**Background**

Film crews need to fly a cinema camera and zoom lens where a crane or helicopter can't work. They arrive by van, fly short takes and change batteries between them. They need a heavy-lift multirotor drone with a stabilised three-axis camera mount.

**Goals**

- Carry up to 6.8 kg of camera equipment. The first camera set weighs 3.6 kg, is about 500 mm long, 110 mm wide at the body and 160 mm at the front of the lens, and measures 206 mm between mounting faces. It has 1/4-20 UNC threads above and below and draws 60 W at 12 V.
- Hover for 6 minutes at full payload and land with a fifth of the charge left.
- Land under control after any one motor stops.
- Pan without end, tilt from straight down to 30° above level, and roll 40° each way, all at 180°/s.
- With the lens level, keep the aircraft out of the picture up to 25° above the lens axis at every heading, within 5 seconds of take-off.
- Power the camera for 20 minutes, including through a change of flight batteries.
- Let one person remove the camera mount by hand. No single slip may drop it.

**Constraints**

- Take-off mass: 25 kg at most, the limit of the operating class.
- Span across the turning blades: 2.4 m at most.
- Packed without propellers: within 1.0 m by 1.0 m in plan. The structure must pack without tools.
- Landing: 3 g while dragging sideways, with a friction coefficient of 0.4. Everything carried underneath must clear level ground by 100 mm with the lens level.
- Use in dry weather.
- Volume: 50 aircraft a year.
- The maker is a small metalworking and machining shop. It can't lay up carbon laminate, and its tumbler takes only small pieces.

The designer's answer:

**What the payload does to the aircraft**

I plan on 24 kg with the 3.6 kg camera set. Full payload adds 3.2 kg, giving 27.2 kg or 267 N. That already breaks the 25 kg limit, so every later choice has to watch mass.

Landing sizes the legs. At 24 kg and 3 g, each of two legs takes 353 N. With the skid 100 mm outside its pivot and 710 mm below it, the moment is 353 × (0.10 + 0.4 × 0.71) = 135 N m.

**Eight rotors inside 2.4 m**

Eight separate 711 mm propellers, with 50 mm between tips, would span 2.7 m. Six would fit in 2.23 m, but when one stops, the opposite rotor must drop almost to zero to keep the craft level. It can't push downward, so control is lost in that direction.

I stack eight motors in four counter-rotating pairs, 690 mm from the centre. The span is 1,380 + 711 = 2,091 mm, and neighbouring tips clear by 265 mm.

Each pair gives 155 N. At full payload a corner needs 67 N, and one rotor alone gives about 77 N. The survivor then carries twice its hover thrust and needs about twice the torque. I expect that to exceed its 1.5 N m rating, so the pilot must land at once.

Hover takes an estimated 3.7 kW at 24 kg, and 3.7 × (27.2/24)^1.5 = 4.5 kW at full payload. Four 6S 7 Ah packs hold 622 Wh. They are wired two in series, twice, for 44.4 V. At the 250 A limit each string gives 125 A, within its 150 A plugs and 175 A packs.

**Arms that fold but stay straight under thrust**

Each arm is a cranked 6063 tube from the centre frame, a folding sleeve 400 mm out, and a straight octagonal boom. The crank lifts the rotors 86 mm, so the lower blades, seen from the front glass, stay 35° above the level lens axis instead of 31°.

At the outer root clamp, thrust bends the crank by 155 N × 0.54 m = 84 N m. Its section modulus is about 2,340 mm³, so the stress is 36 MPa.

The hinge pin lies under the sleeve and the ball-lock pin above it. Thrust puts 155 × 0.29 = 45 N m into the joint and presses the upper faces together, so the lock pin isn't what carries flight load. Disc springs and friction washers brake the arm as it drops.

**Legs out of the picture**

Fixed legs would cross the picture as the camera pans. These swing through 88° and stop 6° above level. The worst point, a skid end, then lies about 30° above the lens axis, seen from the front glass with the aircraft level.

A servo directly on the pivot would face 135 N m with 6 N m available. Instead, a 25 mm crank and 79 mm link pull a 36 mm lever. With the leg down, the crank rests on a screw 4° past centre, so outward landing load presses it onto the stop. Inward drag pulls crank and link straight, where they hold too. The link acts 26 mm from the pivot and carries 135/0.026 = 5.2 kN. Lifting the leg from level needs about 2 N m at the pivot, when the linkage is near its other dead centre.

Lever, link, crank and shafts are 7075. The lever hub is 13 mm high to leave walls beside its 5 mm cross pin. Struts and skids are bought 32 × 1 mm carbon tubes. Landing on one end of a skid bends the strut with 353 × 0.415 = 146 N m, or 200 MPa. With the full 135 N m from sideways drag as well, √(146² + 135²) = 199 N m gives about 270 MPa.

**A camera mount that balances**

A 1 N m motor holds 6.8 kg only if its centre of mass lies within 15 mm of the axis. The camera therefore slides on dovetail rails, the cage tubes slide in their hubs, and the twin pan tubes slide in their clamps. With the first camera, the pan tubes need to sit 45 mm forward of their nominal position.

All three axes use direct-drive 69 mm torque motors, which avoid gear backlash. The roll joint sits behind the camera, so it carries the load on an overhang. At 3 g the payload alone puts about 1.8 kN on its nearer bearing (200 N × 0.28 m / 34.5 mm, plus 200 N). Counting all 4.9 kg of the mount there too gives at most 3.1 kN. I use two 6905 bearings, good for 4.55 kN static, inside a closed box made by the yoke beam and lid. Rubber buffers stop roll at 46°.

The yoke's side tubes can slide and turn in slit sockets until they are clamped with the cage in place. This lines up the two tilt joints.

**Power across an endless joint**

Endless pan needs a slip ring, and its ways carry 2 A each. The mount can draw 11 A, so it has two 22.2 V, 850 mAh batteries of its own. The ring carries only signals. At about 80 W, 37.7 Wh lasts 28 minutes, independent of the flight packs.

Leads for roll and tilt pass through hollow axles. Motor leads run inside the arms, with about 38 mm of slack at each fold, where folding draws about 27 mm.

**Holding the mount twice**

Eight rubber mounts separate the camera mount from rotor vibration. Their sleeve flanges are wider than the deck holes, so torn rubber can't release it.

Below them, a 44 mm spigot enters a slit collar closed by a cam lever. A sprung 4 mm pin also drops into the spigot. Opening the lever leaves the mount hanging on that pin until its knob is pulled.

**Fifty aircraft from a small shop**

This volume suits laser cutting, milling, turning and nylon sintering, with drilling jigs for cross holes.

- **Centre plates and decks:** 7075 sheet, chamfered and brushed because they are too large to tumble.
- **Clamps, cage hubs and joint housings:** milled 6061 with rounded pocket corners for the cutter.
- **Cranks and pan tubes:** bent soft over a mandrel, then aged. This asks for centreline radii of 77 and 150 mm.
- **Booms and stubs:** sawn from two octagonal extrusions, with 1 mm and 2 mm walls. The shop needs only about 49 m and 17 m of them a year, which are small orders for special sections, so an extruder's minimum order must be asked first.
- **Covers and battery dock:** sintered PA12. The dock's battery catches are part of it.
- **Corner clamps:** reamed 0.025 mm over the cage tube's nominal size, because one screw must close a stiff clamp on two tubes. The tubes are drawn to h9.

Propellers, speed controllers, servos, bearings and radios are bought. So are the motors' stators and magnet rings, while the shop makes the rotor motors' bases, bells and shafts.

**Building and servicing**

Cranks and stubs are laid on the bottom plate with their clamps already on them. The top plate follows with the power board already fitted, and long bolts close the stack. Speed controllers, lower deck, rubber mounts, retracts and battery deck come next, then the outer arms and the camera mount. Packs and propellers go on last.

Speed controllers unplug. Each retract hangs on four clamp bolts, but the battery deck must come off first, because it leaves too little height to draw the inner two. Those bolts and the cheek screws are class 12.9 and mustn't be replaced with stainless ones.

**Check against the brief**

- **Payload, 6.8 kg:** not met yet. It takes the aircraft over its mass limit and the legs over their design load, so both must be put right before the test.
- **Camera fit and supply:** met. The rails take both threads, with 206 mm between the lower rail and the riser. The cage is 188 mm wide between its inner screw heads, against the body's 110 mm, and a regulator gives 12 V at 8 A, or 96 W against 60 W.
- **Take-off mass, 25 kg:** missed. Full payload gives 27.2 kg. Adding up the pieces suggests 25.6 kg before cables even with the first camera, against the planned 24 kg. Aluminium in place of laminate is part of the reason. At full payload that makes 28.8 kg, so at least 3.8 kg must go, plus the weight of the cables. The plates, decks and straight tubes hold about 2.1 kg of aluminium. Bought carbon, at a little over half the density, would save only about 0.9 kg there at a higher price, so a mass budget must find the rest.
- **Hover, 6 minutes:** to be tested. I expect 6.7 minutes, or 6.1 if the heavier estimate is right. Half a kilogram of cables on top of that would bring it just below 6, so the mass must come down first. At 25 kg the same sum gives 7.6 minutes.
- **One motor stopped:** to be tested. The thrust margin is about 16% at 27.2 kg, or 10% at 28.8 kg, and less with the cables. How long the surviving motor bears its overload must be worked out before that test.
- **Camera motion:** the joints cover the ranges in flight, with endless pan, 90° of tilt each way and 46° of roll. The 180°/s and the slack in the leads that hang outside are to be tested. With the legs down, the pan arm would strike the struts, so the flight controller must turn the lens forward before it lowers them, and hold it there until they are up again. Half a turn takes 1 s at 180°/s. Speeding up and stopping add about 3.14 × 0.4/1 = 1.3 s, with the motor's 1 N m and an estimated 0.4 kg m² at full payload, so the turn takes up to about 2.3 s. If the mount doesn't report the lens forward within 4 s, the legs come down anyway, because landing on the camera would be worse. A leg may then stop against the pan arm, short of its lock, and give way on landing. That hazard stays open: the legs or the pan arm must be reshaped to pass each other at any heading.
- **Clear picture:** met in a level hover, with about 30° against 25° at the worst heading. Missed once the aircraft leans more than about 4° towards the subject, in wind or fast flight, because keeping the lens level then lifts its front glass towards the skids. The legs take 184/45 = 4.1 s of the 5 s allowed. A linkage that raises them further would leave the blades, at 35°, as the limit. Would about 8° of lean be enough?
- **Camera power, 20 minutes:** 28 minutes calculated, to be tested.
- **Removal by hand, two holds:** the two holds are there, but removal isn't met until the aircraft has a stand, which is still to be drawn. Without it, one hand would carry the whole mount once the knob is pulled, roughly 8.5 kg with the first camera. The stand is to be a scissor table, wound up to take the weight before the knob is pulled. One rest carries the cage, 85 mm ahead of the pan axis, and a second, 131 mm higher, carries the feet of the pan tubes, 264 mm behind it. The centre of mass lies between them, so the mount stands even with its joints loose. Sideways it tips only beyond about 7° (50 mm of half width under 400 mm of height), and a hand steadies it. The rests need side guards, so that a slip of that hand can't tip it. The spigot must come down 26 mm, so the cage's rest has to sink to 139 − 26 = 113 mm above the ground.
- **Blade span, 2.4 m:** met at 2.09 m.
- **Packed size, 1.0 m square:** met at about 0.84 × 0.78 m, with no tools for the folds. The propellers come off first, with a hex key.
- **Landing at 3 g:** missed at full payload, where the moment is 153 N m, or 162 N m at 28.8 kg, against the 135 N m design load. The estimated 25.6 kg with the first camera already gives 144 N m. At 24 kg it is to be drop-tested. The retracts must be strengthened for the 25 kg limit, 135 × 25/24 = 141 N m, and tested there too.
- **Ground clearance, 100 mm:** met. The cage clears by 139 mm and the loop of the long video lead by about 111 mm. With 250 mm more lead, the loop would hang about 20 mm below the skids, so the lead must be tied at the inner saddle, where it only passes through so far. From there to the camera it measures 0.67 m, and the farthest reach, with the lens straight up, is 0.52 m.
- **Dry weather:** met. Motors and joints have no seals, so it must stay out of rain.
- **Volume, 50 a year:** the processes suit it. Not costed.

The motors' supply has no fuse. It relies on current limiting by the flight controller and on pulling the plugs. A short could start a fire first, so each of the four packs needs a fuse where its leads begin. Its rating must be worked out to pass 250 A if the other string fails.

The model that follows doesn't have the savings in mass, the stronger retracts, the pack fuses, the stand or the video lead's tie yet, and its legs can still meet the pan arm. Please don't release it for flight until these are put right. Raising the legs further stays open until you answer.

design.py (build123d, millimetres) builds the pieces and their assembly, and ends with product, the parts list, where each made piece names the folder of its shop programs. Part 1 of 5:

FILE: design.py
"""Coaxial X8 cinema drone with retracting legs and a three-axis camera gimbal. The nose points to -x."""

import functools
import math
from collections import defaultdict

from build123d import *


# ---------------------------------------------------------------- sizes
# Heights count from the middle of the arm roots.
SKIN, THIN, SHEET, PLATE, SLAB, BAR = 1.21, 1.52, 3.04, 4.76, 6.35, 7.94  # stock plate
CLEAR = {2: 2.4, 2.5: 2.9, 3: 3.4, 4: 4.5, 5: 5.5, 6.35: 6.8}  # clearance holes
PITCH = {2: 0.4, 2.5: 0.45, 3: 0.5, 4: 0.7, 5: 0.8, 6.35: 1.27, 8: 1.25, 17: 1, 25: 1}
SINK = 2.24  # ISO 10642 head, times the thread
PILOT = 2.3  # hole for a 2.9 tapping screw in nylon
BOND, SECTION_BOND = 0.2, 0.4  # play across a round tube and across a boom section in their sockets and closed clamps
LEAD_IN = 0.4  # chamfer at the mouth of a seat
EDGE_BREAK = 0.3  # chamfer on cut edges that a hand meets; on plates, stubs and yoke they are drawn square
SEAT_PRESS, PIN_PRESS, JOURNAL_PLAY = 0.012, 0.03, 0.01  # interference of a bearing's seat (N6) and of a dowel; play of a journal (g6)
WASHER_T = 0.5

# Arms
ARM_THRUST = 155  # newtons from a pair of rotors, which is 45 N m at the fold
ARM_ANGLES = (-45, 45, 135, 225)
MOTOR_RADIUS = 690
BOOM_W, BOOM_H, BOOM_BEVEL, BOOM_CORNER, BOOM_WALL = 31.75, 50.8, 8, 3.5, 1
CRANK_CORNER, CRANK_WALL, CRANK_BEND = 8, 1.2, 77
ROOT_END, CRANK_FOOT, CRANK_RISE, CRANK_ANGLE = 75, 248, 86, 45
ROOT_CLAMPS = (85, 150)
CLAMP_W, CLAMP_H, CLAMP_T, CLAMP_SLIT, CLAMP_BOLT = 48, 58, 6.5, 2.5, 20
FOLD_RADIUS, FOLD_ANGLE = 400, 91.5
SLEEVE_W, SLEEVE_H, SLEEVE_L, SLEEVE_BEVEL, SLEEVE_FLOOR = 37, 57, 32, 6.5, 7
SLEEVE_WINDOW, SLEEVE_RIVET, RIVET_D = (29, 45, 7), 26, 4  # way for the leads; rivets back the bond
LUG_R, LUG_W, LUG_PLAY, FOLD_PIN, FOLD_PIN_L, PIN_CAP_L, PIN_CAP_FLATS = 6, 11, 0.15, 5, 42, 9, 4  # the fold's lugs and pins
# Disc springs to DIN 2093: bore, outside, thickness, free height, and how far they are squeezed
FOLD_SPRING, FOLD_SPRINGS = (5.2, 12, 0.6, 0.95, 0.2), 3  # 1.2 kN on two friction washers brake the fold with 3 N m
MOTOR_SPRING = (10.2, 20, 0.4, 0.9, 0.25)  # 84 N on the bearings, more than a rotor's thrust
FOLD_PIN_Z = SLEEVE_H / 2 + LUG_R + LUG_PLAY
TIP_BOLTS, BOOM_END, COLLAR_T, COLLAR_SCREWS = (-70, -48), -38, 14, (-42.5, 12)  # from the motor axis
BOOM_LENGTH = MOTOR_RADIUS + BOOM_END - FOLD_RADIUS - SLEEVE_FLOOR
MOUNT_W, MOUNT_Z = 72, CLAMP_H / 2 + SLAB
BRACE_T, BRACE_TAB, BRACE_SCREW, BRACE_STRUT, STRUT_D = 14, 6, 3.7, (20, 12.3), 7.938
LAMP_START, LAMP_COUNT, LAMP_PITCH, LAMP_TERMINAL = 445, 6, 26, 5

# Rotor motors
MOTOR_D, MOTOR_BOLTS, MOTOR_SHAFT, SHAFT_PLAY = 81, 20, 10, 0.02
BASE_FLOOR, BASE_RIM, STATOR_SEAT, RING_FOOT, RING_TOP, BELL_TOP = 6, 15, 20, 16, 41, 53
MOTOR_BEARING, MOTOR_BEARING_Z = (10, 22, 6, 13.8), (5, 35)  # 6900: bore, outside, width, inner ring
PROP_D, PROP_HUB, PROP_BOLTS, PROP_PILOT = 711, 7, 10, 6  # 28 x 9.2 inch
# Blade rows: radius, chord, thickness, pitch angle, height
BLADE = [(11, 19, 4.6, 0, 3), (38, 28, 4.4, 6, 3), (72, 50, 5, 20, 5), (112, 62, 4.6, 18, 5), (170, 57, 3.8, 12.5, 5),
         (240, 44, 2.9, 9, 6), (305, 30, 2.1, 7, 7), (342, 18, 1.4, 6, 8), (PROP_D / 2, 7, 0.8, 6, 8.5)]
PROP_POSE = (25, 90)

# Centre frame
DECK_FLAT, DECK_CORNER = 160, 15
LONG_PILLAR, DECK_PILLAR, BOARD_PILLAR, PILLAR_D = 90, 38, 22, 6.35
DECK_PILLAR_R, INNER_PILLAR_R, INNER_PILLAR_ANGLE, MAST_R = 162, 115, 29, 30
DAMPER_R, DAMPER_H = 158, 14
DAMPER_RING, DAMPER_NECK, DAMPER_SLEEVE, DAMPER_FLANGE = 6, 8, 5, 1  # the gimbal's weight presses on the rings above the deck
DECK_STRAPS = ((180, 32), (0, -16), (45, -32))  # side, and place along it
PILOT_CAMERA_AT, PILOT_CAMERA_W, PILOT_BRACKET_SCREWS = (-214, 0, -66), 36, ((-151, -10), (-151, 10))
PLATE_Z = CLAMP_H / 2 + SKIN
LOWER_DECK_Z = -PLATE_Z - LONG_PILLAR - THIN
ISOLATOR_Z = LOWER_DECK_Z - DAMPER_H - SHEET
BATTERY_DECK_Z = PLATE_Z + DECK_PILLAR
POWER_BOARD_FLAT, POWER_BOARD_T, POWER_BOARD_HOLES = 56, 2, 32
ESC_PADS, PACK_PADS, REGULATOR_PADS = ((49, 11), (36, 9)), (47, 6), (18, 3)  # along and across; plus lies on the +y side
SENSE_SOCKET, FUSE_HOLDER = (25, -14), (130, 50)
ESC_SCREWS, ESC_SIZE, ESC_SEAT = (100, 130), (70, 32, 26), 18.5
ESC_PHASES, ESC_SUPPLY, ESC_PLUG = 6, 16.5, (16, 8, 12)  # heights of its sockets; XT60
LEAD_WINDOW, SIGNAL_WINDOW = ((16, -6, 5), (74, -28, 6)), ((52, -14, 6), (138, -40, 6))  # half outlines
PACK_L, PACK_W, PACK_H, PACK_OUT, PAD_T = 185, 62, 50, 205, 4
PACKS = ((-90, -8, -36), (0, 18, 36), (90, -8, -36), (180, 18, 36))  # side, shift along it, place of the strap
STRAP_W, STRAP_T = 20, 1.2
LEAD_LANE, LEAD_Z, LEAD_APART, LEAD_D, LEAD_CLIP_R = 22.5, -20, 3.5, 6.5, 99  # the packs' leads between the plates
DOME_R, DOME_H, DOME_SHOULDER, DOME_TAB = 84, 100, 58, 2.5
RADIO_Y, RADIO_SCREWS = -30, ((152, -50), (152, 10))

# Retracts; x runs outward and y along the skid.
LEG_MOMENT = 135  # N m in a landing at 3 g with the skid dragged sideways, which puts 5.2 kN into the link
LEG_ANGLES = (-90, 90)
STUB_END, STUB_WALL, RETRACT_CLAMPS = 249, 2, (198, 245)
FRAME_W, FRAME_H, FRAME_T = 70, 59, 8
FRAME_SCREWS = (-16, -32.5, -49)  # down each edge of a frame, through the cheek
LEG_PIVOT, SERVO_AXIS = (255, -149), (221, -73)
SERVO_CRANK, LINK_LENGTH, LEVER_LENGTH = 25, 79, 36  # in line at both ends of the stroke
RETRACT_STROKE = 184  # the crank ends 4 degrees past centre, where the load presses it on its stop
SERVO_HOLES = [(x, z) for x in (-11, 11) for z in (-8.5, 31.5)]
SERVO_PLAN, OUTPUT_D, OUTPUT_L = ((-14.5, 14.5), (-12, 35)), 8, 10
JOURNAL_L, JOURNAL_SPIGOT, JOURNAL_BORE, BUSH_D, BUSH_FLANGE, BUSH_PLAY = 22, 20, 16.5, 21, 1.5, 0.06
HUB_R, LEVER_HUB_R, EYE_R, LINK_FACE = 12.5, 14.5, 7.5, 46.5
LEVER_HUB_H = 13  # the walls beside the lever's cross pin carry the landing moment
HUB_BACK = LINK_FACE - BAR
CROSS_PIN, DRIVE_PIN, LINK_PIN, LINK_PIN_L, LINK_GROOVE, CLIP_D = 5, 3, 8, 15, 12.8, 6
PIVOT_D, CRANK_SHAFT_D, HOLDER_D, HOLDER_SOCKET = 17.462, 14.287, 37, (12, 54)
LEG_LENGTH, LEG_RAISED, SKID_LENGTH = 717, 6, 830
LEG_D, LEG_WALL = 32, 1  # carbon tube; a landing on the ends of the skids bends it with 146 N m
TEE_R, TEE_SPIGOT = 18.5, 36  # the spigot inside the strut

# Gimbal joints. Heights count from the back of the cup
CUP_D, CUP_H, CUP_FLOOR, CAP_T, CAP_LIP, CAP_BORE, GIMBAL_STATOR_D, GIMBAL_STATOR_Z = 73, 30, 2, 5, 2, 66.6, 69, 10
STACK_L, END_TURNS, STATOR_BORE = 13, 3, GIMBAL_STATOR_D + 0.06
EAR_R, EAR_ANGLE, EAR_D = 43, 30, 9
# The two bearings of a joint stand back to back, and its nut preloads them.
GIMBAL_BEARING, GIMBAL_BEARING_Z = (17, 30, 7, 21.2), (1.5, 28)  # 6903
ROLL_BEARING, ROLL_BEARING_Z = (25, 42, 9, 30.2), (-0.5, 34)  # 6905: 2 kN with the rated payload at 3 g, against 4.55 kN static
GIMBAL_SHIM, ROLL_SHIM = (17, 24, 1.5), (25, 35, 2)  # support washers to DIN 988
GIMBAL_SEAT, ROLL_SEAT, SEAT_WALL, SHOULDER, NUT_WALL, NUT_T = GIMBAL_BEARING[1] - SEAT_PRESS, ROLL_BEARING[1] - SEAT_PRESS, 2, 1, 4, 4
AXLE_BORE, ROLL_BORE, FLANGE_D, ROLL_FLANGE_D, FLANGE_T, ROTOR_HUB_D = 12, 18, 36, 50, 5, 34
AXLE_PILOT, ROLL_PILOT, PILOT_L = 15, 21, 3
JOINT_H, ROLL_JOINT_H = 41, 49
FLANGE_HOLES = tuple((x, y) for x in (-5.5, 5.5) for y in (-13, 13))
ROLL_FLANGE_HOLES = tuple((x, y) for x in (-10, 10) for y in (-17, 17))
CODE_DISC, CODE_DISC_Z, CODE_TRACK = (37, 47, 0.5), 27.8, 21.5  # read by reflected light across 1.8 of air
ENCODER_PAD, ENCODER_RADII, ENCODER_SECTOR, ENCODER_T, ENCODER_WASHER = 32.3, (18, 32.8), range(140, 221, 10), 1, 0.3
ENCODER_SOCKET, ENCODER_BOLTS = (28.2, 208), ((29, 180), (28, 150))  # radius and angle on the board
SLIP_RING_FLANGE, SLIP_RING_BOLTS, SLIP_RING_L, SLIP_RING_STUB = 2.4, 17.5, 28.4, 7.8
LEAD_HOLE, ROLL_LEAD_HOLE, LEAD_GROOVE = 25, 28.5, 36.3

# Gimbal frame
TUBE_D, TUBE_WALL, PAN_TUBE_WALL = 31.75, 0.7, 1.2
RELEASE_R, RELEASE_H, RELEASE_COLLAR, RELEASE_BORE, RELEASE_BOLTS, SPIGOT_L = 31, 28, 15, 44, 26.5, 42
RELEASE_EAR, RELEASE_SLIT, RELEASE_ROD, CAM_R, CAM_THROW, CAM_LEVER = 9, 4.2, -38, 6.5, 1, 74
KEY_D, KEY_AT, KEY_DEPTH, CATCH_PIN, CATCH_DEPTH = 4, 4, 2, 4, 3  # key and safety catch of the release
SPIGOT_FLOOR, SPIGOT_BORE, SPIGOT_STOP, FUNNEL_FLOOR, CONTACT_CAP, CONTACTS_D, CONTACTS_Z = 5, 36, 25, 15, (36, 39), 12, 40
PAN_TUBE_Z, PAN_TUBE_Y, PAN_TUBE_FRONT, PAN_TUBE_BACK, PAN_TUBE_BEND, PAN_TUBE_FOOT = -248, 35, -130, 309, 150, -608
TWIN_R, TWIN_T, TWIN_SLOT, TWIN_BOLTS = 19.5, 8, 12, 12
PAN_CLAMPS = (-60, 44)  # the tubes slide in these clamps; this camera balances about the pan axis 45 further forward
PAN_PLATE_Z = PAN_TUBE_Z + TWIN_R
PAN_JOINT_Z = PAN_PLATE_Z + PLATE
SPIGOT_COLLAR = ISOLATOR_Z - RELEASE_H - PAN_JOINT_Z - JOINT_H
CONTROLLER_AT, CONTROLLER_PLAN, CONTROLLER_T, CONTROLLER_SPACER = -71, ((-23, 23), (-66, 52)), 1.6, 5
CONTROLLER_HOLES = [(x, y) for x in (-18.5, 18.5) for y in (-37.5, 37.5)]
SOCKETS = {"tilt motor": (18.5, -19), "tilt encoder": (18.5, -29), "roll motor": (18.5, 2.5), "roll encoder": (18.5, -8.2),
           "pan motor": (18.5, 24), "pan encoder": (18.5, 13.2), "camera": (-18.5, -25), "left battery": (-9, -61.5),
           "right battery": (9, -61.5), "sensor": (-18.5, 3.5), "video": (-18.5, 11), "slip ring": (-18.5, 18), "receiver": (-18.5, 27),
           "display": (18.5, -46.5), "knob": (18.5, -57)}
COVER_WALL, HOOD_TOP, TRAY_DEPTH = 1.5, 68, 24
COVER_PLAN = [(-102, -68), (-92, -80), (48, -80), (58, -68), (58, 54), (48, 66), (-92, 66), (-102, 54)]
HOOD_SHOULDER = [(-102, -68), (-92, -80), (48, -80), (58, -68), (58, 20), (30, 51), (-92, 51), (-102, 40)]
HOOD_CROWN = [(-93, -58), (-84, -68), (43, -68), (51, -58), (48, 16), (26, 46), (-82, 46), (-93, 34)]
TRAY_FLOOR = [(-84, -52), (-76, -60), (48, -60), (55, -52), (55, 52), (48, 60), (-76, 60), (-84, 52)]
HOOD_SCREWS, TRAY_SCREWS = ((-36, -58), (20, -58)), ((-76, -72), (34, -72), (-73, 58))
TRAY_NOTCH = (5, 12)  # width and height; it opens the far screw's well where the tray's steep wall would thin out
DISPLAY_AT, DISPLAY_SIZE, KNOB_X = (-14, 29), (42, 22), 24
LINK_AT, LINK_SCREWS = (-13, 97, -14), ((-24, -20), (24, -20))  # beside the tray, clear of the lens at any tilt and roll
ROLL_Z, SPINE_CLAMPS = -554, (-36, 36, 149)
ROLL_JOINT_X = PAN_TUBE_BACK - TWIN_R - PLATE - ROLL_JOINT_H
ROLL_PLATE_W, ROLL_RANGE, BUFFER = 44, 46, (CROSS_PIN, 10, 10)  # rubber buffers meet the plate's edges
SEAT_T, ARM_RIB, ARM_ROUND, ARM_NECK, ARM_MOUTH = 5, 11.5, 4, 43, 94  # tilt arm
YOKE_Y, YOKE_CORNER_X, SOCKET_D, SIDE_TUBE_FRONT = 152, 258, 35.8, 18
# The yoke's beam and lid are a closed box, and the roll joint's housing; heights as in a joint
BEAM = [(171, 19, 0.5), (130, 19, 60), (22, 38, 60)]  # a quarter of its outline
BEAM_FRONT, BEAM_SEAM, BEAM_BACK, BEAM_WALL, BEAM_ROUND, BEAM_SOCKET, BEAM_BOLTS = -1, 27, 43, 1.5, 8, 40, (27, 74, 116)
SOCKET_LUG, SOCKET_SLIT, SOCKET_SCREWS = (14, 28), (3.4, 35), ((24, -35), (24, -17))
DUCT_HOLE, DUCT_BUSH, DUCT_SCREW, DUCT_H, CORNER_HOLE = 48, (12, 14), 67, 17, (14, 15)  # ways for the leads
DOCK_T, DOCK_TOP, DOCK_POCKET, CELL_SIZE = 4, 38, 5, (19, 24, 106)
DOCK_FLOOR, CONTACT_SIZE = 7, (5.2, 10.2, 13)  # XT30
SNAP_L, SNAP_W, SNAP_T, SNAP_BARB = 30, 14, 2.4, 2  # a thumb bends a battery's catch back with 6 N
SADDLE_ANGLE, SADDLE_SCREWS, RECEIVER_SEAT = 45, 9, 118
TILT_X, TILT_POSE = -40, -2
CAGE_Y, CAGE_PAIR, CAGE_TUBE_D, CAGE_TUBE_WALL, CAGE_TUBE = 110, 18, 17.462, 0.7, (-186, 158)
CAGE_BORE, CAGE_R, CAGE_SLOT, CAGE_HUB_H, CORNER_H, CORNER_SOCKET = CAGE_TUBE_D + BOND, 12.7, 7, 32, 21, (15.5, 32)
CORNER_BORE = CAGE_TUBE_D + 0.025  # reamed to slide on h9 tube, so that one screw closes the stiff corner clamp on both tubes
CROSS_BORE, CROSS_PLAY = 17.859, 0.5  # a 45/64 inch drill; the cross tubes are bonded in the yoke, which sets the cage's width
CROSS_TUBES = (-155, 136)
TILT_JOINT_Y = CAGE_Y + CAGE_R + JOINT_H
# On its dovetail rails the camera slides 100 forward or 12 back for balance, and right out to the front.
RAIL_W, RAIL_LAND, RAIL_LIFT, DOVETAIL, JAW_H, TONGUE_W, TONGUE_T, TONGUE_END = 22, 0.75, 0.2, 60, 5, 30, 6, 60
RAIL_OFFSET, RAIL_SPAN, RAIL_JAWS, RAIL_THUMB, RAIL_BOLT, RAIL_CLAMP_W = 21, (-38, 112), (-27, 20), -21, 14.5, 16
TOP_RAIL_OFFSET, TOP_RAIL_SPAN, TOP_RAIL_JAWS, TOP_RAIL_THUMB = 32, (-10, 100), (20, TONGUE_END), 40
RISER_H, THUMB_L, CAMERA_SCREWS, TOP_SCREWS, SENSOR_SCREWS = 19, 16, (54, 82), (54, 4), ((34, 0), (54, 0))
CAMERA_Y = 9  # balances the tilt motor about the roll axis
CAMERA_BASE = CROSS_TUBES[0] + RAIL_OFFSET + SLAB
CAMERA_TOP = CROSS_TUBES[1] - TOP_RAIL_OFFSET - SLAB - RISER_H
LENS_Z, SENSOR_BOX_H, BOX_OUTLET = 13, 28, (123, 42.5, -11.5)

HUB_Z = -ROLL_Z - CAGE_TUBE[0] * math.cos(math.radians(TILT_POSE)) - (CAGE_PAIR + CAGE_TUBE_D / 2) * math.sin(math.radians(TILT_POSE))

X, Y, Z = Vector(1, 0, 0), Vector(0, 1, 0), Vector(0, 0, 1)
CUT = Mode.SUBTRACT
FRONT = Plane(origin=(0, 0, 0), x_dir=X, z_dir=-Y)  # sketch x and y are the piece's x and z
COLLAR_MOUTH, SLEEVE_MOUTH = Plane.XY.offset(-COLLAR_T), Plane.YZ.offset(-SLEEVE_L)


# ---------------------------------------------------------------- features
_notes = {}


def piece(make):
    """Builds a piece once, and keeps its hole table and turned profile with it for the shop."""

    @functools.cache
    @functools.wraps(make)
    def built(*sizes):
        _notes.update(holes=[], profile=None)
        part = make(*sizes)
        part.holes, part.profile = _notes["holes"], _notes["profile"]
        return part

    return built


def polar(radius, angle):
    return radius * math.cos(math.radians(angle)), radius * math.sin(math.radians(angle))


def turned_by(point, angle):
    return polar(math.hypot(*point[:2]), angle + math.degrees(math.atan2(point[1], point[0]))) + tuple(point[2:])


def round_about(points, angles):
    return [turned_by(point, angle) for angle in angles for point in points]


def outline(*corners):
    """A face through corners (x, y) or (x, y, radius)."""
    points, runs = [Vector(*c[:2]) for c in corners], []
    for k, corner in enumerate(corners):
        here = points[k]
        back, ahead = (points[k - 1] - here).normalized(), (points[(k + 1) % len(points)] - here).normalized()
        if len(corner) == 2 or not corner[2]:
            runs.append([here])
            continue
        half = math.acos(back.dot(ahead)) / 2
        tangent, crown = corner[2] / math.tan(half), corner[2] / math.sin(half) - corner[2]
        runs.append([here + back * tangent, here + (back + ahead).normalized() * crown, here + ahead * tangent])
    edges = []
    for run, following in zip(runs, runs[1:] + runs[:1]):
        if len(run) == 3:
            edges.append(Edge.make_three_point_arc(*run))
        if (run[-1] - following[0]).length > 1e-6:
            edges.append(Edge.make_line(run[-1], following[0]))
    face = Face(Wire(edges))
    return face if face.normal_at().Z > 0 else -face


def inset(points, by, radius=0):
    """The corners of a convex polygon moved inward, each with a radius."""
    corners, out = [Vector(*p[:2]) for p in points], []
    for k, here in enumerate(corners):
        back, ahead = (corners[k - 1] - here).normalized(), (corners[(k + 1) % len(corners)] - here).normalized()
        moved = here + (back + ahead).normalized() * by / math.sin(math.acos(back.dot(ahead)) / 2)
        out.append((moved.X, moved.Y, radius))
    return out


def both_sides(*corners):
    """Corners on the +y side, followed by their mirror images."""
    return [*corners, *((c[0], -c[1], *c[2:]) for c in reversed(corners))]


def octagon(w, h, bevel, radius=0):
    quarter = [(w / 2, h / 2 - bevel), (w / 2 - bevel, h / 2)]
    return both_sides(*((x, y, radius) for x, y in quarter), *((-x, y, radius) for x, y in reversed(quarter)))


def regular_octagon(flat, radius):
    return octagon(2 * flat, 2 * flat, flat * (2 - math.sqrt(2)), radius)


def rectangle(x0, x1, y0, y1, radius=0):
    return outline((x0, y0, radius), (x1, y0, radius), (x1, y1, radius), (x0, y1, radius))


def boom_corners(grow=0):
    return inset(octagon(BOOM_W, BOOM_H, BOOM_BEVEL), -grow, BOOM_CORNER + grow)


def boom_section(grow=0):
    return outline(*boom_corners(grow))


def crank_section(grow=0):
    w, h = BOOM_W / 2 + grow, BOOM_H / 2 + grow
    return rectangle(-w, w, -h, h, CRANK_CORNER + grow)


def block(x, y, z, radius=0, along="z", mode=Mode.ADD):
    """A block between the limits x, y and z; its edges along one axis are rounded."""
    if along == "z":
        extrude(Plane.XY.offset(z[0]) * rectangle(*x, *y, radius), z[1] - z[0], dir=Z, mode=mode)
    elif along == "x":
        extrude(Plane.YZ.offset(x[0]) * rectangle(*y, *z, radius), x[1] - x[0], dir=X, mode=mode)
    else:
        extrude(FRONT.offset(-y[0]) * rectangle(*x, *z, radius), y[1] - y[0], dir=Y, mode=mode)


def span(size, middle=0):
    return middle - size / 2, middle + size / 2


def boss(at, way, d, length, mode=Mode.ADD):
    add(Solid.make_cylinder(d / 2, length, Plane(at, z_dir=way)), mode=mode)


def revolved(*profile, axis=Plane.XY, mode=Mode.ADD):
    """A body of revolution through corners (radius, height); the first one of a piece is what the lathe turns."""
    _notes["profile"] = _notes.get("profile") or profile
    revolve(axis * (FRONT * outline(*profile)), Axis(axis.origin, axis.z_dir), mode=mode)


def holes(spots, way, d, depth, blind=False, tap=False, sink=0, ream=False):
    """Holes that enter at spots. A tapped one is plain at its major diameter; a blind one ends in the drill's point."""
    core = d - PITCH[d] if tap else d
    bottom = depth + (3 * PITCH[d] if tap and blind else 0)
    wall = [(sink / 2, 0), (d / 2, (sink - d) / 2)] if sink else [(d / 2, 0)]
    wall += [(d / 2, depth)] + ([(core / 2, depth), (core / 2, bottom)] if bottom > depth else [])
    cutter = Solid.revolve(FRONT * outline((0, 0), *wall, (0, bottom + 0.3 * core * blind)), 360, Axis.Z)
    add([Plane(Vector(spot), z_dir=way) * cutter for spot in spots], mode=CUT)
    _notes["holes"] += [dict(at=Vector(spot), way=Vector(way), d=d, depth=depth, blind=blind, tap=tap, sink=sink, ream=ream)
                        for spot in spots]


def lead_in(d, z, way, *centres):
    """The chamfer of bores along z, whose mouths lie at z; without centres, of the one on the axis."""
    add([Solid.make_cone(d / 2 + LEAD_IN, d / 2, LEAD_IN, Plane((x, y, z), z_dir=way)) for x, y in centres or [(0, 0)]], mode=CUT)


def socket_for(section, mouth, depth):
    """A socket for a boom section with its lead-in; it goes in along the normal of the plane mouth."""
    extrude(mouth * section(SECTION_BOND / 2), depth, dir=mouth.z_dir, mode=CUT)
    rims = [mouth.offset(LEAD_IN - flare) * section(SECTION_BOND / 2 + flare) for flare in (LEAD_IN, 0)]
    add(Solid.make_loft([rim.outer_wire() for rim in rims], ruled=True), mode=CUT)


def at_height(points, z):
    return [(x, y, z) for x, y in points]


def plate_holes(points, d, thickness, **kind):
    holes(at_height(points, thickness), -Z, d, thickness, **kind)


def windows(shapes, thickness):
    extrude([outline(*corners) for corners in shapes], thickness, dir=Z, mode=CUT)


# ---------------------------------------------------------------- hole patterns
CLAMP_HOLES = round_about([(r, s * CLAMP_BOLT) for r in ROOT_CLAMPS for s in (-1, 1)], ARM_ANGLES + LEG_ANGLES)
LONG_PILLARS = round_about([(ROOT_CLAMPS[1], s * CLAMP_BOLT) for s in (-1, 1)], ARM_ANGLES)
EIGHTHS = range(0, 360, 45)
QUARTERS = range(0, 360, 90)
OUTER_PILLARS = [polar(DECK_PILLAR_R, a + 22.5) for a in EIGHTHS]
INNER_PILLARS = [polar(INNER_PILLAR_R, a + INNER_PILLAR_ANGLE) for a in QUARTERS]
MAST_PILLARS = [polar(MAST_R, a) for a in (0, 120, 240)]
BOARD_PILLARS = round_about([(POWER_BOARD_HOLES, POWER_BOARD_HOLES)], QUARTERS)
DAMPERS = [polar(DAMPER_R, a + 22.5) for a in EIGHTHS]
ESC_HOLES = round_about([(r, 0) for r in ESC_SCREWS], ARM_ANGLES)
RELEASE_HOLES = [polar(RELEASE_BOLTS, a + 45) for a in QUARTERS]
MOTOR_HOLES = [polar(MOTOR_BOLTS, a + 45) for a in QUARTERS]
PROP_HOLES = [(0, -PROP_BOLTS), (0, PROP_BOLTS)]
SLIP_RING_HOLES = [polar(SLIP_RING_BOLTS, a) for a in (0, 120, 240)]
EARS = [polar(EAR_R, a) for a in (EAR_ANGLE, 180 - EAR_ANGLE, 180 + EAR_ANGLE, -EAR_ANGLE)]
ENCODER_HOLES = [polar(*bolt) for bolt in ENCODER_BOLTS]
ENCODER_SCREWS = [(x, -y) for x, y in ENCODER_HOLES]  # the board lies face down
ENCODER_OUTLINE = [polar(r, a) for r, way in zip(ENCODER_RADII, (-1, 1)) for a in ENCODER_SECTOR[::way]]
BEAM_SLOPE = (BEAM[2][1] - BEAM[1][1]) / (BEAM[1][0] - BEAM[2][0])
BEAM_SCREWS = [(s * x, t * (BEAM[1][1] + BEAM_SLOPE * (BEAM[1][0] - x) - 3.8)) for x in BEAM_BOLTS for s in (-1, 1) for t in (-1, 1)]
ROLL_STOPS = [(s * (ROLL_PLATE_W + BUFFER[1]) / 2 / math.cos(math.radians(ROLL_RANGE)), 0) for s in (-1, 1)]
SIDE_SOCKETS, TWIN_BORES, CAGE_BORES = ([(-x, 0), (x, 0)] for x in (YOKE_Y, PAN_TUBE_Y, CAGE_PAIR))
CONTROLLER_SCREWS = [(CONTROLLER_AT + x, y) for x, y in CONTROLLER_HOLES]
PAN_CLAMP_HOLES = [(x, s * TWIN_BOLTS) for x in PAN_CLAMPS for s in (-1, 1)]
ROLL_CLAMP_HOLES = [(s * TWIN_BOLTS, z) for z in SPINE_CLAMPS[:2] for s in (-1, 1)]
CHEEK_HOLES = [(x, -CLAMP_H / 2 + z) for x in RETRACT_CLAMPS for z in FRAME_SCREWS]
CHEEK_SERVO_HOLES = [(SERVO_AXIS[0] + x, SERVO_AXIS[1] + z) for x, z in SERVO_HOLES]


# ---------------------------------------------------------------- centre frame
@piece
def make_top_plate():
    with BuildPart() as plate:
        extrude(outline(*regular_octagon(DECK_FLAT, DECK_CORNER)), SKIN)
        windows([round_about([(100, -15, 5), (136, -15, 5), (136, 15, 5), (100, 15, 5)], [a]) for a in ARM_ANGLES + LEG_ANGLES], SKIN)
        windows([round_about(both_sides(*SIGNAL_WINDOW), [a]) for a in (0, 180)], SKIN)
        windows([round_about([(124, -13, 4), (150, -22, 4), (150, 22, 4), (124, 13, 4)], [a + s * 22.5])
                 for a in LEG_ANGLES for s in (-1, 1)], SKIN)
        plate_holes(CLAMP_HOLES + OUTER_PILLARS + INNER_PILLARS + BOARD_PILLARS + list(RADIO_SCREWS), CLEAR[3], SKIN)
    return plate.part


@piece
def make_bottom_plate():
    with BuildPart() as plate:
        extrude(outline(*regular_octagon(DECK_FLAT, DECK_CORNER)), SKIN)
        windows([round_about(both_sides(*LEAD_WINDOW), [a]) for a in ARM_ANGLES], SKIN)
        windows([round_about([(86, -22, 6), (140, -44, 6), (140, 44, 6), (86, 22, 6)], [a]) for a in (0, 180)], SKIN)
        windows([round_about([(96, -10, 6), (140, -10, 6), (140, 10, 6), (96, 10, 6)], [a]) for a in LEG_ANGLES], SKIN)
        windows([round_about([(106, -7, 5), (150, -18, 5), (150, 18, 5), (106, 7, 5)], [a + s * 22.5])
                 for a in LEG_ANGLES for s in (-1, 1)], SKIN)
        plate_holes(CLAMP_HOLES + ESC_HOLES + list(RADIO_SCREWS + PILOT_BRACKET_SCREWS), CLEAR[3], SKIN)
    return plate.part


@piece
def make_lower_deck():
    hub, knee, rim, node = (26, 0), (ESC_SCREWS[0], 0), (147, 0), polar(DAMPER_R, 22.5)
    truss = [[hub, knee, turned_by(knee, 45), turned_by(hub, 45)], [knee, rim, node], [knee, node, turned_by(knee, 45)],
             [turned_by(knee, 45), node, turned_by(rim, 45)]]
    with BuildPart() as deck:
        extrude(outline(*regular_octagon(DECK_FLAT, DECK_CORNER)), THIN)
        windows([round_about(inset(bay, 4.5, 3), [a]) for bay in truss for a in EIGHTHS], THIN)
        plate_holes([(0, 0)], 22, THIN)
        plate_holes(DAMPERS, DAMPER_NECK, THIN)
        plate_holes(LONG_PILLARS + ESC_HOLES, CLEAR[3], THIN)
    return deck.part


@piece
def make_isolator_plate():
    """The spokes taper from the gimbal to the dampers."""
    bay = both_sides((44, 6, 6), (146, 56, 7))
    with BuildPart() as plate:
        extrude(outline(*regular_octagon(155, 10)), SHEET)
        windows([round_about(bay, [a]) for a in EIGHTHS], SHEET)
        plate_holes([(0, 0)], CONTACTS_D + 0.1, SHEET)
        plate_holes(DAMPERS, CLEAR[3], SHEET)
        plate_holes(RELEASE_HOLES, CLEAR[4], SHEET)
    return plate.part


@piece
def make_battery_deck():
    wing, inner = 98, PACK_OUT - PACK_W
    slots = [[(x, y0, 3), (x + 18, y0, 3), (x + 18, y1, 3), (x, y1, 3)]
             for x in (158, 181) for y0, y1 in ((-88, -53), (-43, -5), (5, 43), (53, 88))]
    straps = [[(inner - 3, y - 11, 1), (inner, y - 11, 1), (inner, y + 11, 1), (inner - 3, y + 11, 1)] for y in (PACKS[0][2], PACKS[1][2])]
    vents = [[(89, -46, 5), (134, -46, 5), (134, 46, 5), (89, 46, 5)], [(104, -90, 5), (136, -90, 5), (136, -54, 5), (104, -54, 5)],
             [(110, 66, 5), (136, 66, 5), (136, 90, 5), (110, 90, 5)], [(38, -30, 5), (78, -48, 5), (78, 48, 5), (38, 30, 5)],
             [(56, 62, 4), (62, 56, 4), (90, 68, 4), (90, 90, 8), (68, 90, 4)]]
    with BuildPart() as deck:
        extrude(outline(*round_about([(PACK_OUT, -wing, 5), (PACK_OUT, wing, 5), (wing, wing, 14)], QUARTERS)), THIN)
        windows([round_about(shape, [a]) for shape in slots + straps + vents for a in QUARTERS], THIN)
        plate_holes(OUTER_PILLARS + INNER_PILLARS + MAST_PILLARS, CLEAR[3], THIN)
    return deck.part


@piece
def make_antenna_plate():
    with BuildPart() as plate:
        boss((0, 0, 0), Z, 70, THIN)
        plate_holes(MAST_PILLARS, CLEAR[3], THIN)
    return plate.part


@piece
def make_pillar(length):
    r = PILLAR_D / 2
    with BuildPart() as pillar:
        revolved((0, 0), (r - 0.3, 0), (r, 0.3), (r, length - 0.3), (r - 0.3, length), (0, length))
        depth = 10 if length > 30 else 7.5
        holes([(0, 0, 0)], Z, 3, depth, blind=True, tap=True)
        holes([(0, 0, length)], -Z, 3, depth, blind=True, tap=True)
    return pillar.part


def make_long_pillar():
    return make_pillar(LONG_PILLAR)


def make_deck_pillar():
    return make_pillar(DECK_PILLAR)


def make_board_pillar():
    return make_pillar(BOARD_PILLAR)


@piece
def make_dome():
    wall = 1.2
    with BuildPart() as dome:
        revolved((0, DOME_H), (DOME_R - 4, DOME_H, DOME_SHOULDER), (DOME_R, 0), (DOME_R - wall, 0),
                 (DOME_R - 4 - wall, DOME_H - wall, DOME_SHOULDER - wall), (0, DOME_H - wall))
        tab = [(DOME_R - 1.1, -7), (INNER_PILLAR_R + 6, -7, 5), (INNER_PILLAR_R + 6, 7, 5), (DOME_R - 1.1, 7)]
        extrude([outline(*round_about(tab, [a + INNER_PILLAR_ANGLE])) for a in QUARTERS], DOME_TAB, dir=Z)
        rib = FRONT * outline((DOME_R - 1.1, 1), (INNER_PILLAR_R - 4, 1), (INNER_PILLAR_R - 4, DOME_TAB + 1), (DOME_R - 1.1, 14))
        for a in QUARTERS:
            extrude(Rot(0, 0, a + INNER_PILLAR_ANGLE) * rib, 1, both=True)
        plate_holes(INNER_PILLARS, CLEAR[3], DOME_TAB)
    return dome.part


@piece
def make_radio_holder():
    with BuildPart() as holder:
        block((DECK_FLAT - 2, DECK_FLAT + 0.5), (-58, 18), span(CLAMP_H))
        for x, y in RADIO_SCREWS:
            block((x - 4, DECK_FLAT - 1), span(8, y), span(CLAMP_H))
        for side in (-1, 1):
            holes(at_height(RADIO_SCREWS, side * CLAMP_H / 2), -side * Z, PILOT, 10, blind=True)
    return holder.part


@piece
def make_pilot_bracket():
    """A fork under the nose of the bottom plate, in the frame of the craft."""
    (x, _, z), w, top = PILOT_CAMERA_AT, PILOT_CAMERA_W / 2, -PLATE_Z
    with BuildPart() as bracket:
        block((x - 6, x + 25), span(2 * w + 5), span(12, z), 4, "y")
        block((x - 6, x + 20), span(2 * w), span(12, z), mode=CUT)
        extrude(FRONT * outline((x + 22, z - 4), (x + 27, z - 4), (-150, top - 9), (-150, top), (-160, top), (x + 22, z + 4)), 3, both=True)
        block((-158, -144), span(30), (top - 11, top), 3)
        holes(at_height(PILOT_BRACKET_SCREWS, top), -Z, PILOT, 11)
        for side in (-1, 1):
            holes([(x, side * (w + 2.5), z)], -side * Y, CLEAR[3], 2.5)
    return bracket.part


@piece
def make_grip_pad():
    with BuildPart() as pad:
        block((157, PACK_OUT - 2), span(170), (0, PAD_T), 4)
        block((165, PACK_OUT - 10), span(154), (0, PAD_T), 4, mode=CUT)
    return pad.part


@piece
def make_power_board():
    with BuildPart() as board:
        extrude(outline(*regular_octagon(POWER_BOARD_FLAT, 0)), POWER_BOARD_T)
        plate_holes(BOARD_PILLARS, 3.2, POWER_BOARD_T)
    return board.part


# ---------------------------------------------------------------- arms
def crank_line():
    knee = CRANK_FOOT + CRANK_RISE / math.tan(math.radians(CRANK_ANGLE))
    return [(ROOT_END, 0), (CRANK_FOOT, 0), (knee, CRANK_RISE), (FOLD_RADIUS - SLEEVE_FLOOR, CRANK_RISE)]


@piece
def make_crank():
    with BuildPart() as crank:
        with BuildLine(FRONT) as path:
            FilletPolyline(*crank_line(), radius=CRANK_BEND)
        with BuildSketch(Plane.YZ.offset(ROOT_END)):
            add(crank_section())
            add(crank_section(-CRANK_WALL), mode=CUT)
        sweep(path=path.line)
        for up in (-1, 1):
            holes([(FOLD_RADIUS - SLEEVE_RIVET, 0, CRANK_RISE + up * BOOM_H / 2)], -up * Z, RIVET_D + 0.1, CRANK_WALL)
    return crank.part


@piece
def make_profile(length, wall, pinned=False):
    with BuildPart() as boom:
        with BuildSketch(Plane.YZ):
            add(boom_section())
            add(boom_section(-wall), mode=CUT)
        extrude(amount=length)
        for side in (-1, 1) * pinned:
            spots = [(length + COLLAR_SCREWS[0] - BOOM_END, side * BOOM_W / 2, s * COLLAR_SCREWS[1]) for s in (-1, 1)]
            holes(spots, -side * Y, 3.1, wall)
            holes([(SLEEVE_RIVET - SLEEVE_FLOOR, 0, side * BOOM_H / 2)], -side * Z, RIVET_D + 0.1, wall)
    return boom.part


def make_boom():
    return make_profile(BOOM_LENGTH, BOOM_WALL, True)


def make_stub():
    return make_profile(STUB_END - ROOT_END, STUB_WALL)


@piece
def make_clamp(section):
    """A slit clamp round a boom, lying flat: y is its height."""
    w, h, ear = CLAMP_W / 2, CLAMP_H / 2, 4.5
    side = [(w, -h, 2), (w, -ear, 2.5), (w + ear, -ear, 1.5), (w + ear, ear, 1.5), (w, ear, 2.5), (w, h, 2)]
    with BuildPart() as clamp:
        with BuildSketch(Plane.XY.offset(-CLAMP_T / 2)):
            add(outline(*side, *((-x, -y, r) for x, y, r in side)))
            add(section(0.03), mode=CUT)
            add(rectangle(0, CLAMP_W, *span(CLAMP_SLIT)), mode=CUT)
        extrude(amount=CLAMP_T)
        for up in (-1, 1):
            holes([(s * CLAMP_BOLT, up * h, 0) for s in (-1, 1)], -up * Y, CLEAR[3], h)
    return clamp.part


def make_boom_clamp():
    return make_clamp(boom_section)


def make_root_clamp():
    return make_clamp(crank_section)


@piece
def make_tip_collar():
    """Pinned to the end of the boom by four screws; it lies flat, with y its height."""
    w, h = CLAMP_W / 2, CLAMP_H / 2
    with BuildPart() as collar:
        block((-w, w), (-h, h), (-COLLAR_T, 0), 2)
        socket_for(boom_section, COLLAR_MOUTH, COLLAR_T)
        for side in (-1, 1):
            holes([(s * CLAMP_BOLT, side * h, TIP_BOLTS[1] - BOOM_END) for s in (-1, 1)], -side * Y, CLEAR[3], h)
            holes([(side * w, s * COLLAR_SCREWS[1], COLLAR_SCREWS[0] - BOOM_END) for s in (-1, 1)], -side * X, 3, w - BOOM_W / 2, tap=True)
    return collar.part


@piece
def make_fold_half(section):
    """Half of the folding sleeve; its joint face lies at x = 0. The heel of the lower lug stops the fold."""
    top, relief, root = SLEEVE_H / 2, 3.5, 3.3
    root_z = FOLD_PIN_Z - math.sqrt((LUG_R + root) ** 2 - root ** 2)
    with BuildPart() as half:
        extrude(Plane.YZ * outline(*octagon(SLEEVE_W, SLEEVE_H, SLEEVE_BEVEL)), -SLEEVE_L)
        with BuildSketch(FRONT):
            add(outline((0, top - relief), (0, top), (-relief, top)))
            mirror(about=Plane.XZ)
        extrude(amount=SLEEVE_W, both=True, mode=CUT)
        with BuildSketch(FRONT.offset(WASHER_T / 2)):
            add(outline((-26, top - 1), (-26, top), (-19, top, 6), (-6, FOLD_PIN_Z + 6.5, 4), (LUG_R, FOLD_PIN_Z + 6.5),
                        (LUG_R, FOLD_PIN_Z), (0, FOLD_PIN_Z), (root, root_z), (0, root_z), (0, top - relief - 1),
                        (-relief - 1, top - relief - 1), (-relief - 1, top - 1)))
            with Locations((0, FOLD_PIN_Z)):
                Circle(LUG_R)
            with Locations((root, root_z)):
                Circle(root, mode=CUT)
            mirror(about=Plane.XZ)
        extrude(amount=LUG_W - WASHER_T / 2)
        flank = SLEEVE_W / 2
        rib = both_sides((flank - 1, 16), (flank, 16), (flank, 11.5, 5.7), (flank + 7, 4.5))
        extrude([Plane.YZ * outline(*round_about(rib, [a])) for a in (0, 180)], 15, dir=-X)
        socket_for(section, SLEEVE_MOUTH, SLEEVE_L - SLEEVE_FLOOR)
        block((-SLEEVE_FLOOR, 0), span(SLEEVE_WINDOW[0]), span(SLEEVE_WINDOW[1]), SLEEVE_WINDOW[2], "x", CUT)
        holes([(0, -LUG_W, s * FOLD_PIN_Z) for s in (-1, 1)], Y, FOLD_PIN + 0.03, LUG_W - WASHER_T / 2, ream=True)
        holes([(0, s * (flank + 2.8), 0) for s in (-1, 1)], -X, 5, 15)
        for up in (-1, 1):
            holes([(-SLEEVE_RIVET, 0, up * top)], -up * Z, RIVET_D + 0.1, top - BOOM_H / 2)
    return half.part


def make_inner_sleeve():
    return make_fold_half(crank_section)


def make_outer_sleeve():
    return make_fold_half(boom_section)


@piece
def make_pin_cap():
    """A nut with two flats, which sets the fold's friction."""
    with BuildPart() as cap:
        revolved((0, 0), (5.9, 0), (5.9, PIN_CAP_L - 1), (4.9, PIN_CAP_L), (0, PIN_CAP_L))
        for side in (-1, 1):
            block(span(12), span(2, side * 5.5), (PIN_CAP_L - PIN_CAP_FLATS, PIN_CAP_L), mode=CUT)
        holes([(0, 0, PIN_CAP_L)], -Z, FOLD_PIN, PIN_CAP_L, tap=True)
    return cap.part


@piece
def make_motor_plate():
    ear = MOUNT_W / 2
    with BuildPart() as plate:
        extrude(outline(*both_sides((30, 13, 8), (19, 25, 10), (9, 28, 4), (9, ear, 0), (-9, ear, 0), (-9, 28, 4), (-30, 25, 20),
                                    (-76, 25, 4))), SLAB)
        windows([[(-71, -15.5, 4), (-20, -15.5, 6), (-20, 15.5, 6), (-71, 15.5, 4)]], SLAB)
        plate_holes([(0, 0)], 28, SLAB)
        plate_holes(MOTOR_HOLES, CLEAR[4], SLAB)
        plate_holes([(x, CLAMP_BOLT) for x in TIP_BOLTS], CLEAR[3], SLAB)
        plate_holes([(x, -CLAMP_BOLT) for x in TIP_BOLTS], 3, SLAB, tap=True)
        for side in (-1, 1):
            holes([(s * BRACE_SCREW, side * ear, SLAB / 2) for s in (-1, 1)], -side * Y, 3, 7.5, blind=True, tap=True)
    return plate.part


@piece
def make_cross_brace():
    """Lies flat: x runs across the arm, y up."""
    inner, outer = MOUNT_W / 2, MOUNT_W / 2 + BRACE_TAB
    quarter = [(7.5, 0, 2.5), (outer, 21, 4), (outer, MOUNT_Z, 1), (inner, MOUNT_Z), (inner, 26.8, 2.5)]
    upper = [*quarter, (0, 4.8, 4), *((-c[0], *c[1:]) for c in reversed(quarter))]
    with BuildPart() as brace:
        extrude(Plane.XY.offset(-BRACE_T / 2) * outline(*upper, *((c[0], -c[1], *c[2:]) for c in reversed(upper[1:-1]))), BRACE_T)
        holes([(s * BRACE_STRUT[0], t * BRACE_STRUT[1], BRACE_T / 2) for s in (-1, 1) for t in (-1, 1)], -Z, 4, BRACE_T, ream=True)
        for side in (-1, 1):
            holes([(side * outer, t * (MOUNT_Z - SLAB / 2), s * BRACE_SCREW) for s in (-1, 1) for t in (-1, 1)], -side * X,
                  CLEAR[3], BRACE_TAB)
    return brace.part


@piece
def make_brace_strut():
    length = -BOOM_END - BRACE_T / 2
    with BuildPart() as strut:
        revolved((0, -7), (1.7, -7), (2.015, -6.5), (2.015, 0), (STRUT_D / 2, 0), (STRUT_D / 2, length - 0.4),
                 (STRUT_D / 2 - 0.4, length), (0, length))
    return strut.part

# ---------------------------------------------------------------- rotor motors
@piece
def make_motor_base():
    seat, low, high = (MOTOR_BEARING[1] - SEAT_PRESS) / 2, MOTOR_BEARING_Z[0] + MOTOR_BEARING[2], MOTOR_BEARING_Z[1]
    with BuildPart() as base:
        revolved((seat + 0.4, 0), (30, 0), (39.5, 11), (39.5, BASE_RIM), (14.5, BASE_RIM), (14.5, STATOR_SEAT), (13, STATOR_SEAT),
                 (13, RING_TOP - 0.4), (12.6, RING_TOP), (seat + 0.3, RING_TOP), (seat, RING_TOP - 0.3), (seat, high), (9.75, high),
                 (9.75, low), (seat, low), (seat, 0.4))
        for r, floor in ((37.3, 10.5), (33.3, BASE_FLOOR)):
            with BuildSketch(Plane.XY.offset(floor)):
                Circle(r)
                with Locations((36, 0)):
                    Rectangle(12, 15)  # way out for the three leads
                Circle(14.5, mode=CUT)
            extrude(amount=BASE_RIM - floor, mode=CUT)
        plate_holes(MOTOR_HOLES, 4, BASE_FLOOR, tap=True)
        windows([round_about([(16, -8, 3.3), (23.5, -16, 3.3), (29, 0, 14), (23.5, 16, 3.3), (16, 8, 3.3)], [a]) for a in QUARTERS],
                BASE_FLOOR)
    return base.part


@piece
def make_motor_bell():
    bore, roof = (MOTOR_SHAFT - SHAFT_PLAY - PIN_PRESS) / 2, BELL_TOP - 2.5
    with BuildPart() as bell:
        revolved((bore, RING_TOP), (36.5, RING_TOP), (36.5, 37.5), (38.1, 37.5), (38.47, 37.9), (38.47, RING_TOP), (MOTOR_D / 2, RING_TOP),
                 (MOTOR_D / 2, 42.5), (38.2, 44.5), (37.2, 51.5), (35.5, BELL_TOP), (6.7, BELL_TOP), (6.7, BELL_TOP - 2),
                 (bore, BELL_TOP - 2))
        for inner, floor in ((6.7, RING_TOP + 1), (15, roof)):
            with BuildSketch(Plane.XY.offset(RING_TOP)):
                Circle(34.5)
                Circle(inner, mode=CUT)
            extrude(amount=floor - RING_TOP, mode=CUT)
        with BuildSketch(Plane.XY.offset(44.5)):
            with PolarLocations(39.8, 12):
                Circle(3.6)
        extrude(amount=BELL_TOP, mode=CUT)
        vent = [(18, -5.5, 3.3), (30.5, -12, 3.3), (32.5, 0, 30), (30.5, 12, 3.3), (18, 5.5, 3.3)]
        extrude([Pos(0, 0, roof) * outline(*round_about(vent, [a])) for a in range(0, 360, 60)], BELL_TOP - roof, dir=Z, mode=CUT)
        holes(at_height(PROP_HOLES, RING_TOP + 1), Z, 4, BELL_TOP - RING_TOP - 1, tap=True)
    return bell.part


SHAFT_FOOT = MOTOR_BEARING_Z[0] - MOTOR_SPRING[3] + MOTOR_SPRING[4]


@piece
def make_motor_shaft():
    """Pressed in the bell and bonded in the bearing next to it; it slides in the other, which the disc spring on its collar preloads."""
    r, foot, pilot = (MOTOR_SHAFT - SHAFT_PLAY) / 2, SHAFT_FOOT, PROP_PILOT / 2 - 0.03
    with BuildPart() as shaft:
        revolved((0, foot), (r - 0.4, foot), (r, foot + 0.6), (r, BELL_TOP - 2), (6.5, BELL_TOP - 2), (6.5, BELL_TOP - 0.2),
                 (pilot, BELL_TOP - 0.2), (pilot, BELL_TOP + 5.5), (pilot - 0.5, BELL_TOP + 6), (0, BELL_TOP + 6))
        holes([(0, 0, foot)], Z, 4, 9.5, blind=True, tap=True)
    return shaft.part


@piece
def make_shaft_collar():
    with BuildPart() as collar:
        boss((0, 0, 0), Z, MOTOR_SPRING[1] + 0.5, THIN)
        plate_holes([(0, 0)], CLEAR[4], THIN)
    return collar.part


@piece
def make_prop_plate():
    with BuildPart() as plate:
        boss((0, 0, 0), Z, 30, THIN)
        plate_holes(PROP_HOLES, CLEAR[4], THIN)
    return plate.part


@piece
def make_motor_stator():
    with BuildPart() as stator:
        revolved((13.03, 0), (20, 0), (20, -4), (33, -4), (33, 0), (36, 0), (36, 15), (33, 15), (33, 19), (20, 19), (20, 15), (13.03, 15))
        with BuildSketch(Plane.XY.offset(-4)):
            with PolarLocations(28, 24):
                Rectangle(18, 1.4)
        extrude(amount=23, mode=CUT)
    return stator.part


@piece
def make_magnet_ring():
    with BuildPart() as ring:
        boss((0, 0, 0), Z, MOTOR_D, RING_TOP - RING_FOOT)
        boss((0, 0, 0), Z, 77, RING_TOP - RING_FOOT, CUT)
        with BuildSketch(Plane.XY.offset(3)):
            with PolarLocations(37.7, 22):
                Rectangle(2.4, 8)
        extrude(amount=17)
    return ring.part


@piece
def make_propeller(hand):
    """Hand 1 lifts when it turns anticlockwise, seen from above."""

    def section(r, chord, thickness, angle, height):
        upper = [(0.45, 0), (0.4, 0.38), (0.2, 0.68), (-0.15, 0.56), (-0.55, 0.04)]
        lower = [(-0.55, -0.04), (-0.15, -0.12), (0.2, -0.3), (0.4, -0.25), (0.45, 0)]
        back, face = ([Vector(r, hand * u, v + height) for u, v in (turned_by((a * chord, b * thickness), angle) for a, b in side)]
                      for side in (upper, lower))
        return Wire([Edge.make_spline(back), Edge.make_line(back[-1], face[0]), Edge.make_spline(face)])

    blade = Solid.make_loft([section(*row) for row in BLADE])
    with BuildPart() as propeller:
        boss((0, 0, 0), Z, 31, PROP_HUB)
        add([blade, blade.rotate(Axis.Z, 180)])
        plate_holes([(0, 0)], PROP_PILOT, PROP_HUB)
        plate_holes(PROP_HOLES, 4.2, PROP_HUB)
    return propeller.part


# ---------------------------------------------------------------- retracts and legs
def retract_linkage():
    """Raised leg: the angle of the servo crank, its pin, and the angle and pin of the lever."""
    pivot, servo = Vector(*LEG_PIVOT), Vector(*SERVO_AXIS)
    gap, reach = (servo - pivot).length, LINK_LENGTH - SERVO_CRANK
    bearing = math.degrees(math.atan2(servo.Y - pivot.Y, servo.X - pivot.X))
    lever_angle = bearing - math.degrees(math.acos((gap ** 2 + LEVER_LENGTH ** 2 - reach ** 2) / (2 * gap * LEVER_LENGTH)))
    lever_pin = pivot + Vector(*polar(LEVER_LENGTH, lever_angle))
    way = (servo - lever_pin).normalized()
    return math.degrees(math.atan2(way.Y, way.X)), servo + way * SERVO_CRANK, lever_angle, lever_pin


def crank_stop():
    """Where the head of the stop screw meets the flank of the crank."""
    lean = math.degrees(math.acos((HUB_R - EYE_R) / SERVO_CRANK))
    beside = Vector(*polar(HUB_R + 2.75, -lean)) + Vector(*polar(18, 90 - lean))
    x, z = turned_by((beside.X, beside.Y), retract_linkage()[0] - RETRACT_STROKE)
    return SERVO_AXIS[0] + x, SERVO_AXIS[1] + z


@piece
def make_retract_frame():
    """Lies flat: x runs across the stub, y up to its clamp."""
    w = FRAME_W / 2
    with BuildPart() as frame:
        block((-w, w), (-FRAME_H, 0), span(FRAME_T))
        bays = [[(-26, -10, 3.5), (26, -10, 3.5), (26, -22, 3.5), (-26, -22, 3.5)],
                [(-7.5, -25, 3.5), (15, -25, 3.5), (7.5, -55, 3.5), (-15, -55, 3.5)],
                [(-26, -25, 3.5), (-10.5, -25, 3.5), (-18, -55, 3.5), (-26, -55, 3.5)],
                [(18, -25, 3.5), (26, -25, 3.5), (26, -55, 3.5), (10.5, -55, 3.5)]]
        extrude([outline(*bay) for bay in bays], FRAME_T, dir=Z, both=True, mode=CUT)
        holes([(s * CLAMP_BOLT, 0, 0) for s in (-1, 1)], -Y, 3, 10, tap=True)
        for side in (-1, 1):
            holes([(side * w, y, 0) for y in FRAME_SCREWS], -side * X, 3, 9.5, tap=True)
        holes([(s * (w - 4.5), y, FRAME_T / 2) for s in (-1, 1) for y in (-24, -41)], -Z, 2.5, FRAME_T)
    return frame.part


@piece
def make_cheek(servo):
    """Lies flat as seen from the linkage side. The servo cheek is countersunk on top, the plain one underneath."""
    top, (px, pz) = -CLAMP_H / 2, LEG_PIVOT
    with BuildPart() as cheek:
        extrude(outline((168, top, 2), (251, top, 2), (251, -104, 20), (px + 15, pz + 8, 14), (px + 15, pz - 15, 14),
                        (px - 13, pz - 15, 14), (214, -100, 15), (168, -90, 6)), SHEET)
        windows([[(175, -37, 3), (190, -37, 3), (190, -82, 3), (175, -82, 3)],
                 [(228, -104, 3), (243, -104, 3), (248, -130, 3), (239, -130, 3)]], SHEET)
        plate_holes([LEG_PIVOT], BUSH_D, SHEET, ream=True)
        if servo:
            plate_holes([SERVO_AXIS], JOURNAL_SPIGOT, SHEET, ream=True)
            plate_holes([crank_stop()], 3.1, SHEET)
            plate_holes(CHEEK_SERVO_HOLES, CLEAR[2.5], SHEET, sink=2.5 * SINK)
            plate_holes(CHEEK_HOLES, CLEAR[3], SHEET, sink=3 * SINK)
        else:
            holes(at_height(CHEEK_HOLES, 0), Z, CLEAR[3], SHEET, sink=3 * SINK)
    return cheek.part


def make_servo_cheek():
    return make_cheek(True)


def make_plain_cheek():
    return make_cheek(False)


def two_eyes(length, first, second):
    """The outline round two eyes of those radii."""
    lean = math.degrees(math.acos((first - second) / length))
    a, b = polar(first, lean), polar(second, lean)
    return Face(Wire([Edge.make_three_point_arc(a, (-first, 0), (a[0], -a[1])), Edge.make_line((a[0], -a[1]), (length + b[0], -b[1])),
                      Edge.make_three_point_arc((length + b[0], -b[1]), (length + second, 0), (length + b[0], b[1])),
                      Edge.make_line((length + b[0], b[1]), a)]))


@piece
def make_pinned_arm(length, hub, height, shaft):
    """Cross-pinned on its shaft; the eye takes a link pin."""
    with BuildPart() as arm:
        extrude(two_eyes(length, hub, EYE_R), BAR)
        if height > BAR:
            boss((0, 0, BAR), Z, 2 * hub, height - BAR)
        holes([(0, hub + 0.3, height / 2)], -Y, CROSS_PIN + 0.01, 2 * hub + 0.6, ream=True)
        plate_holes([(0, 0)], shaft + 0.025, height, ream=True)
        plate_holes([(length, 0)], LINK_PIN - PIN_PRESS, BAR, ream=True)
    return arm.part


def make_servo_crank():
    return make_pinned_arm(SERVO_CRANK, HUB_R, BAR, CRANK_SHAFT_D)


def make_leg_lever():
    return make_pinned_arm(LEVER_LENGTH, LEVER_HUB_R, LEVER_HUB_H, PIVOT_D)


@piece
def make_retract_link():
    with BuildPart() as link:
        extrude(two_eyes(LINK_LENGTH, EYE_R, EYE_R), PLATE)
        plate_holes([(0, 0), (LINK_LENGTH, 0)], LINK_PIN + 0.03, PLATE, ream=True)
    return link.part


def shaft_blank(r, start, end):
    revolved((0, start), (r - 0.5, start), (r, start + 0.5), (r, end - 0.5), (r - 0.5, end), (0, end))


SERVO_FACE = FRAME_W / 2 - JOURNAL_L
DRIVE_PIN_AT = SERVO_FACE + OUTPUT_L / 2 + 0.5
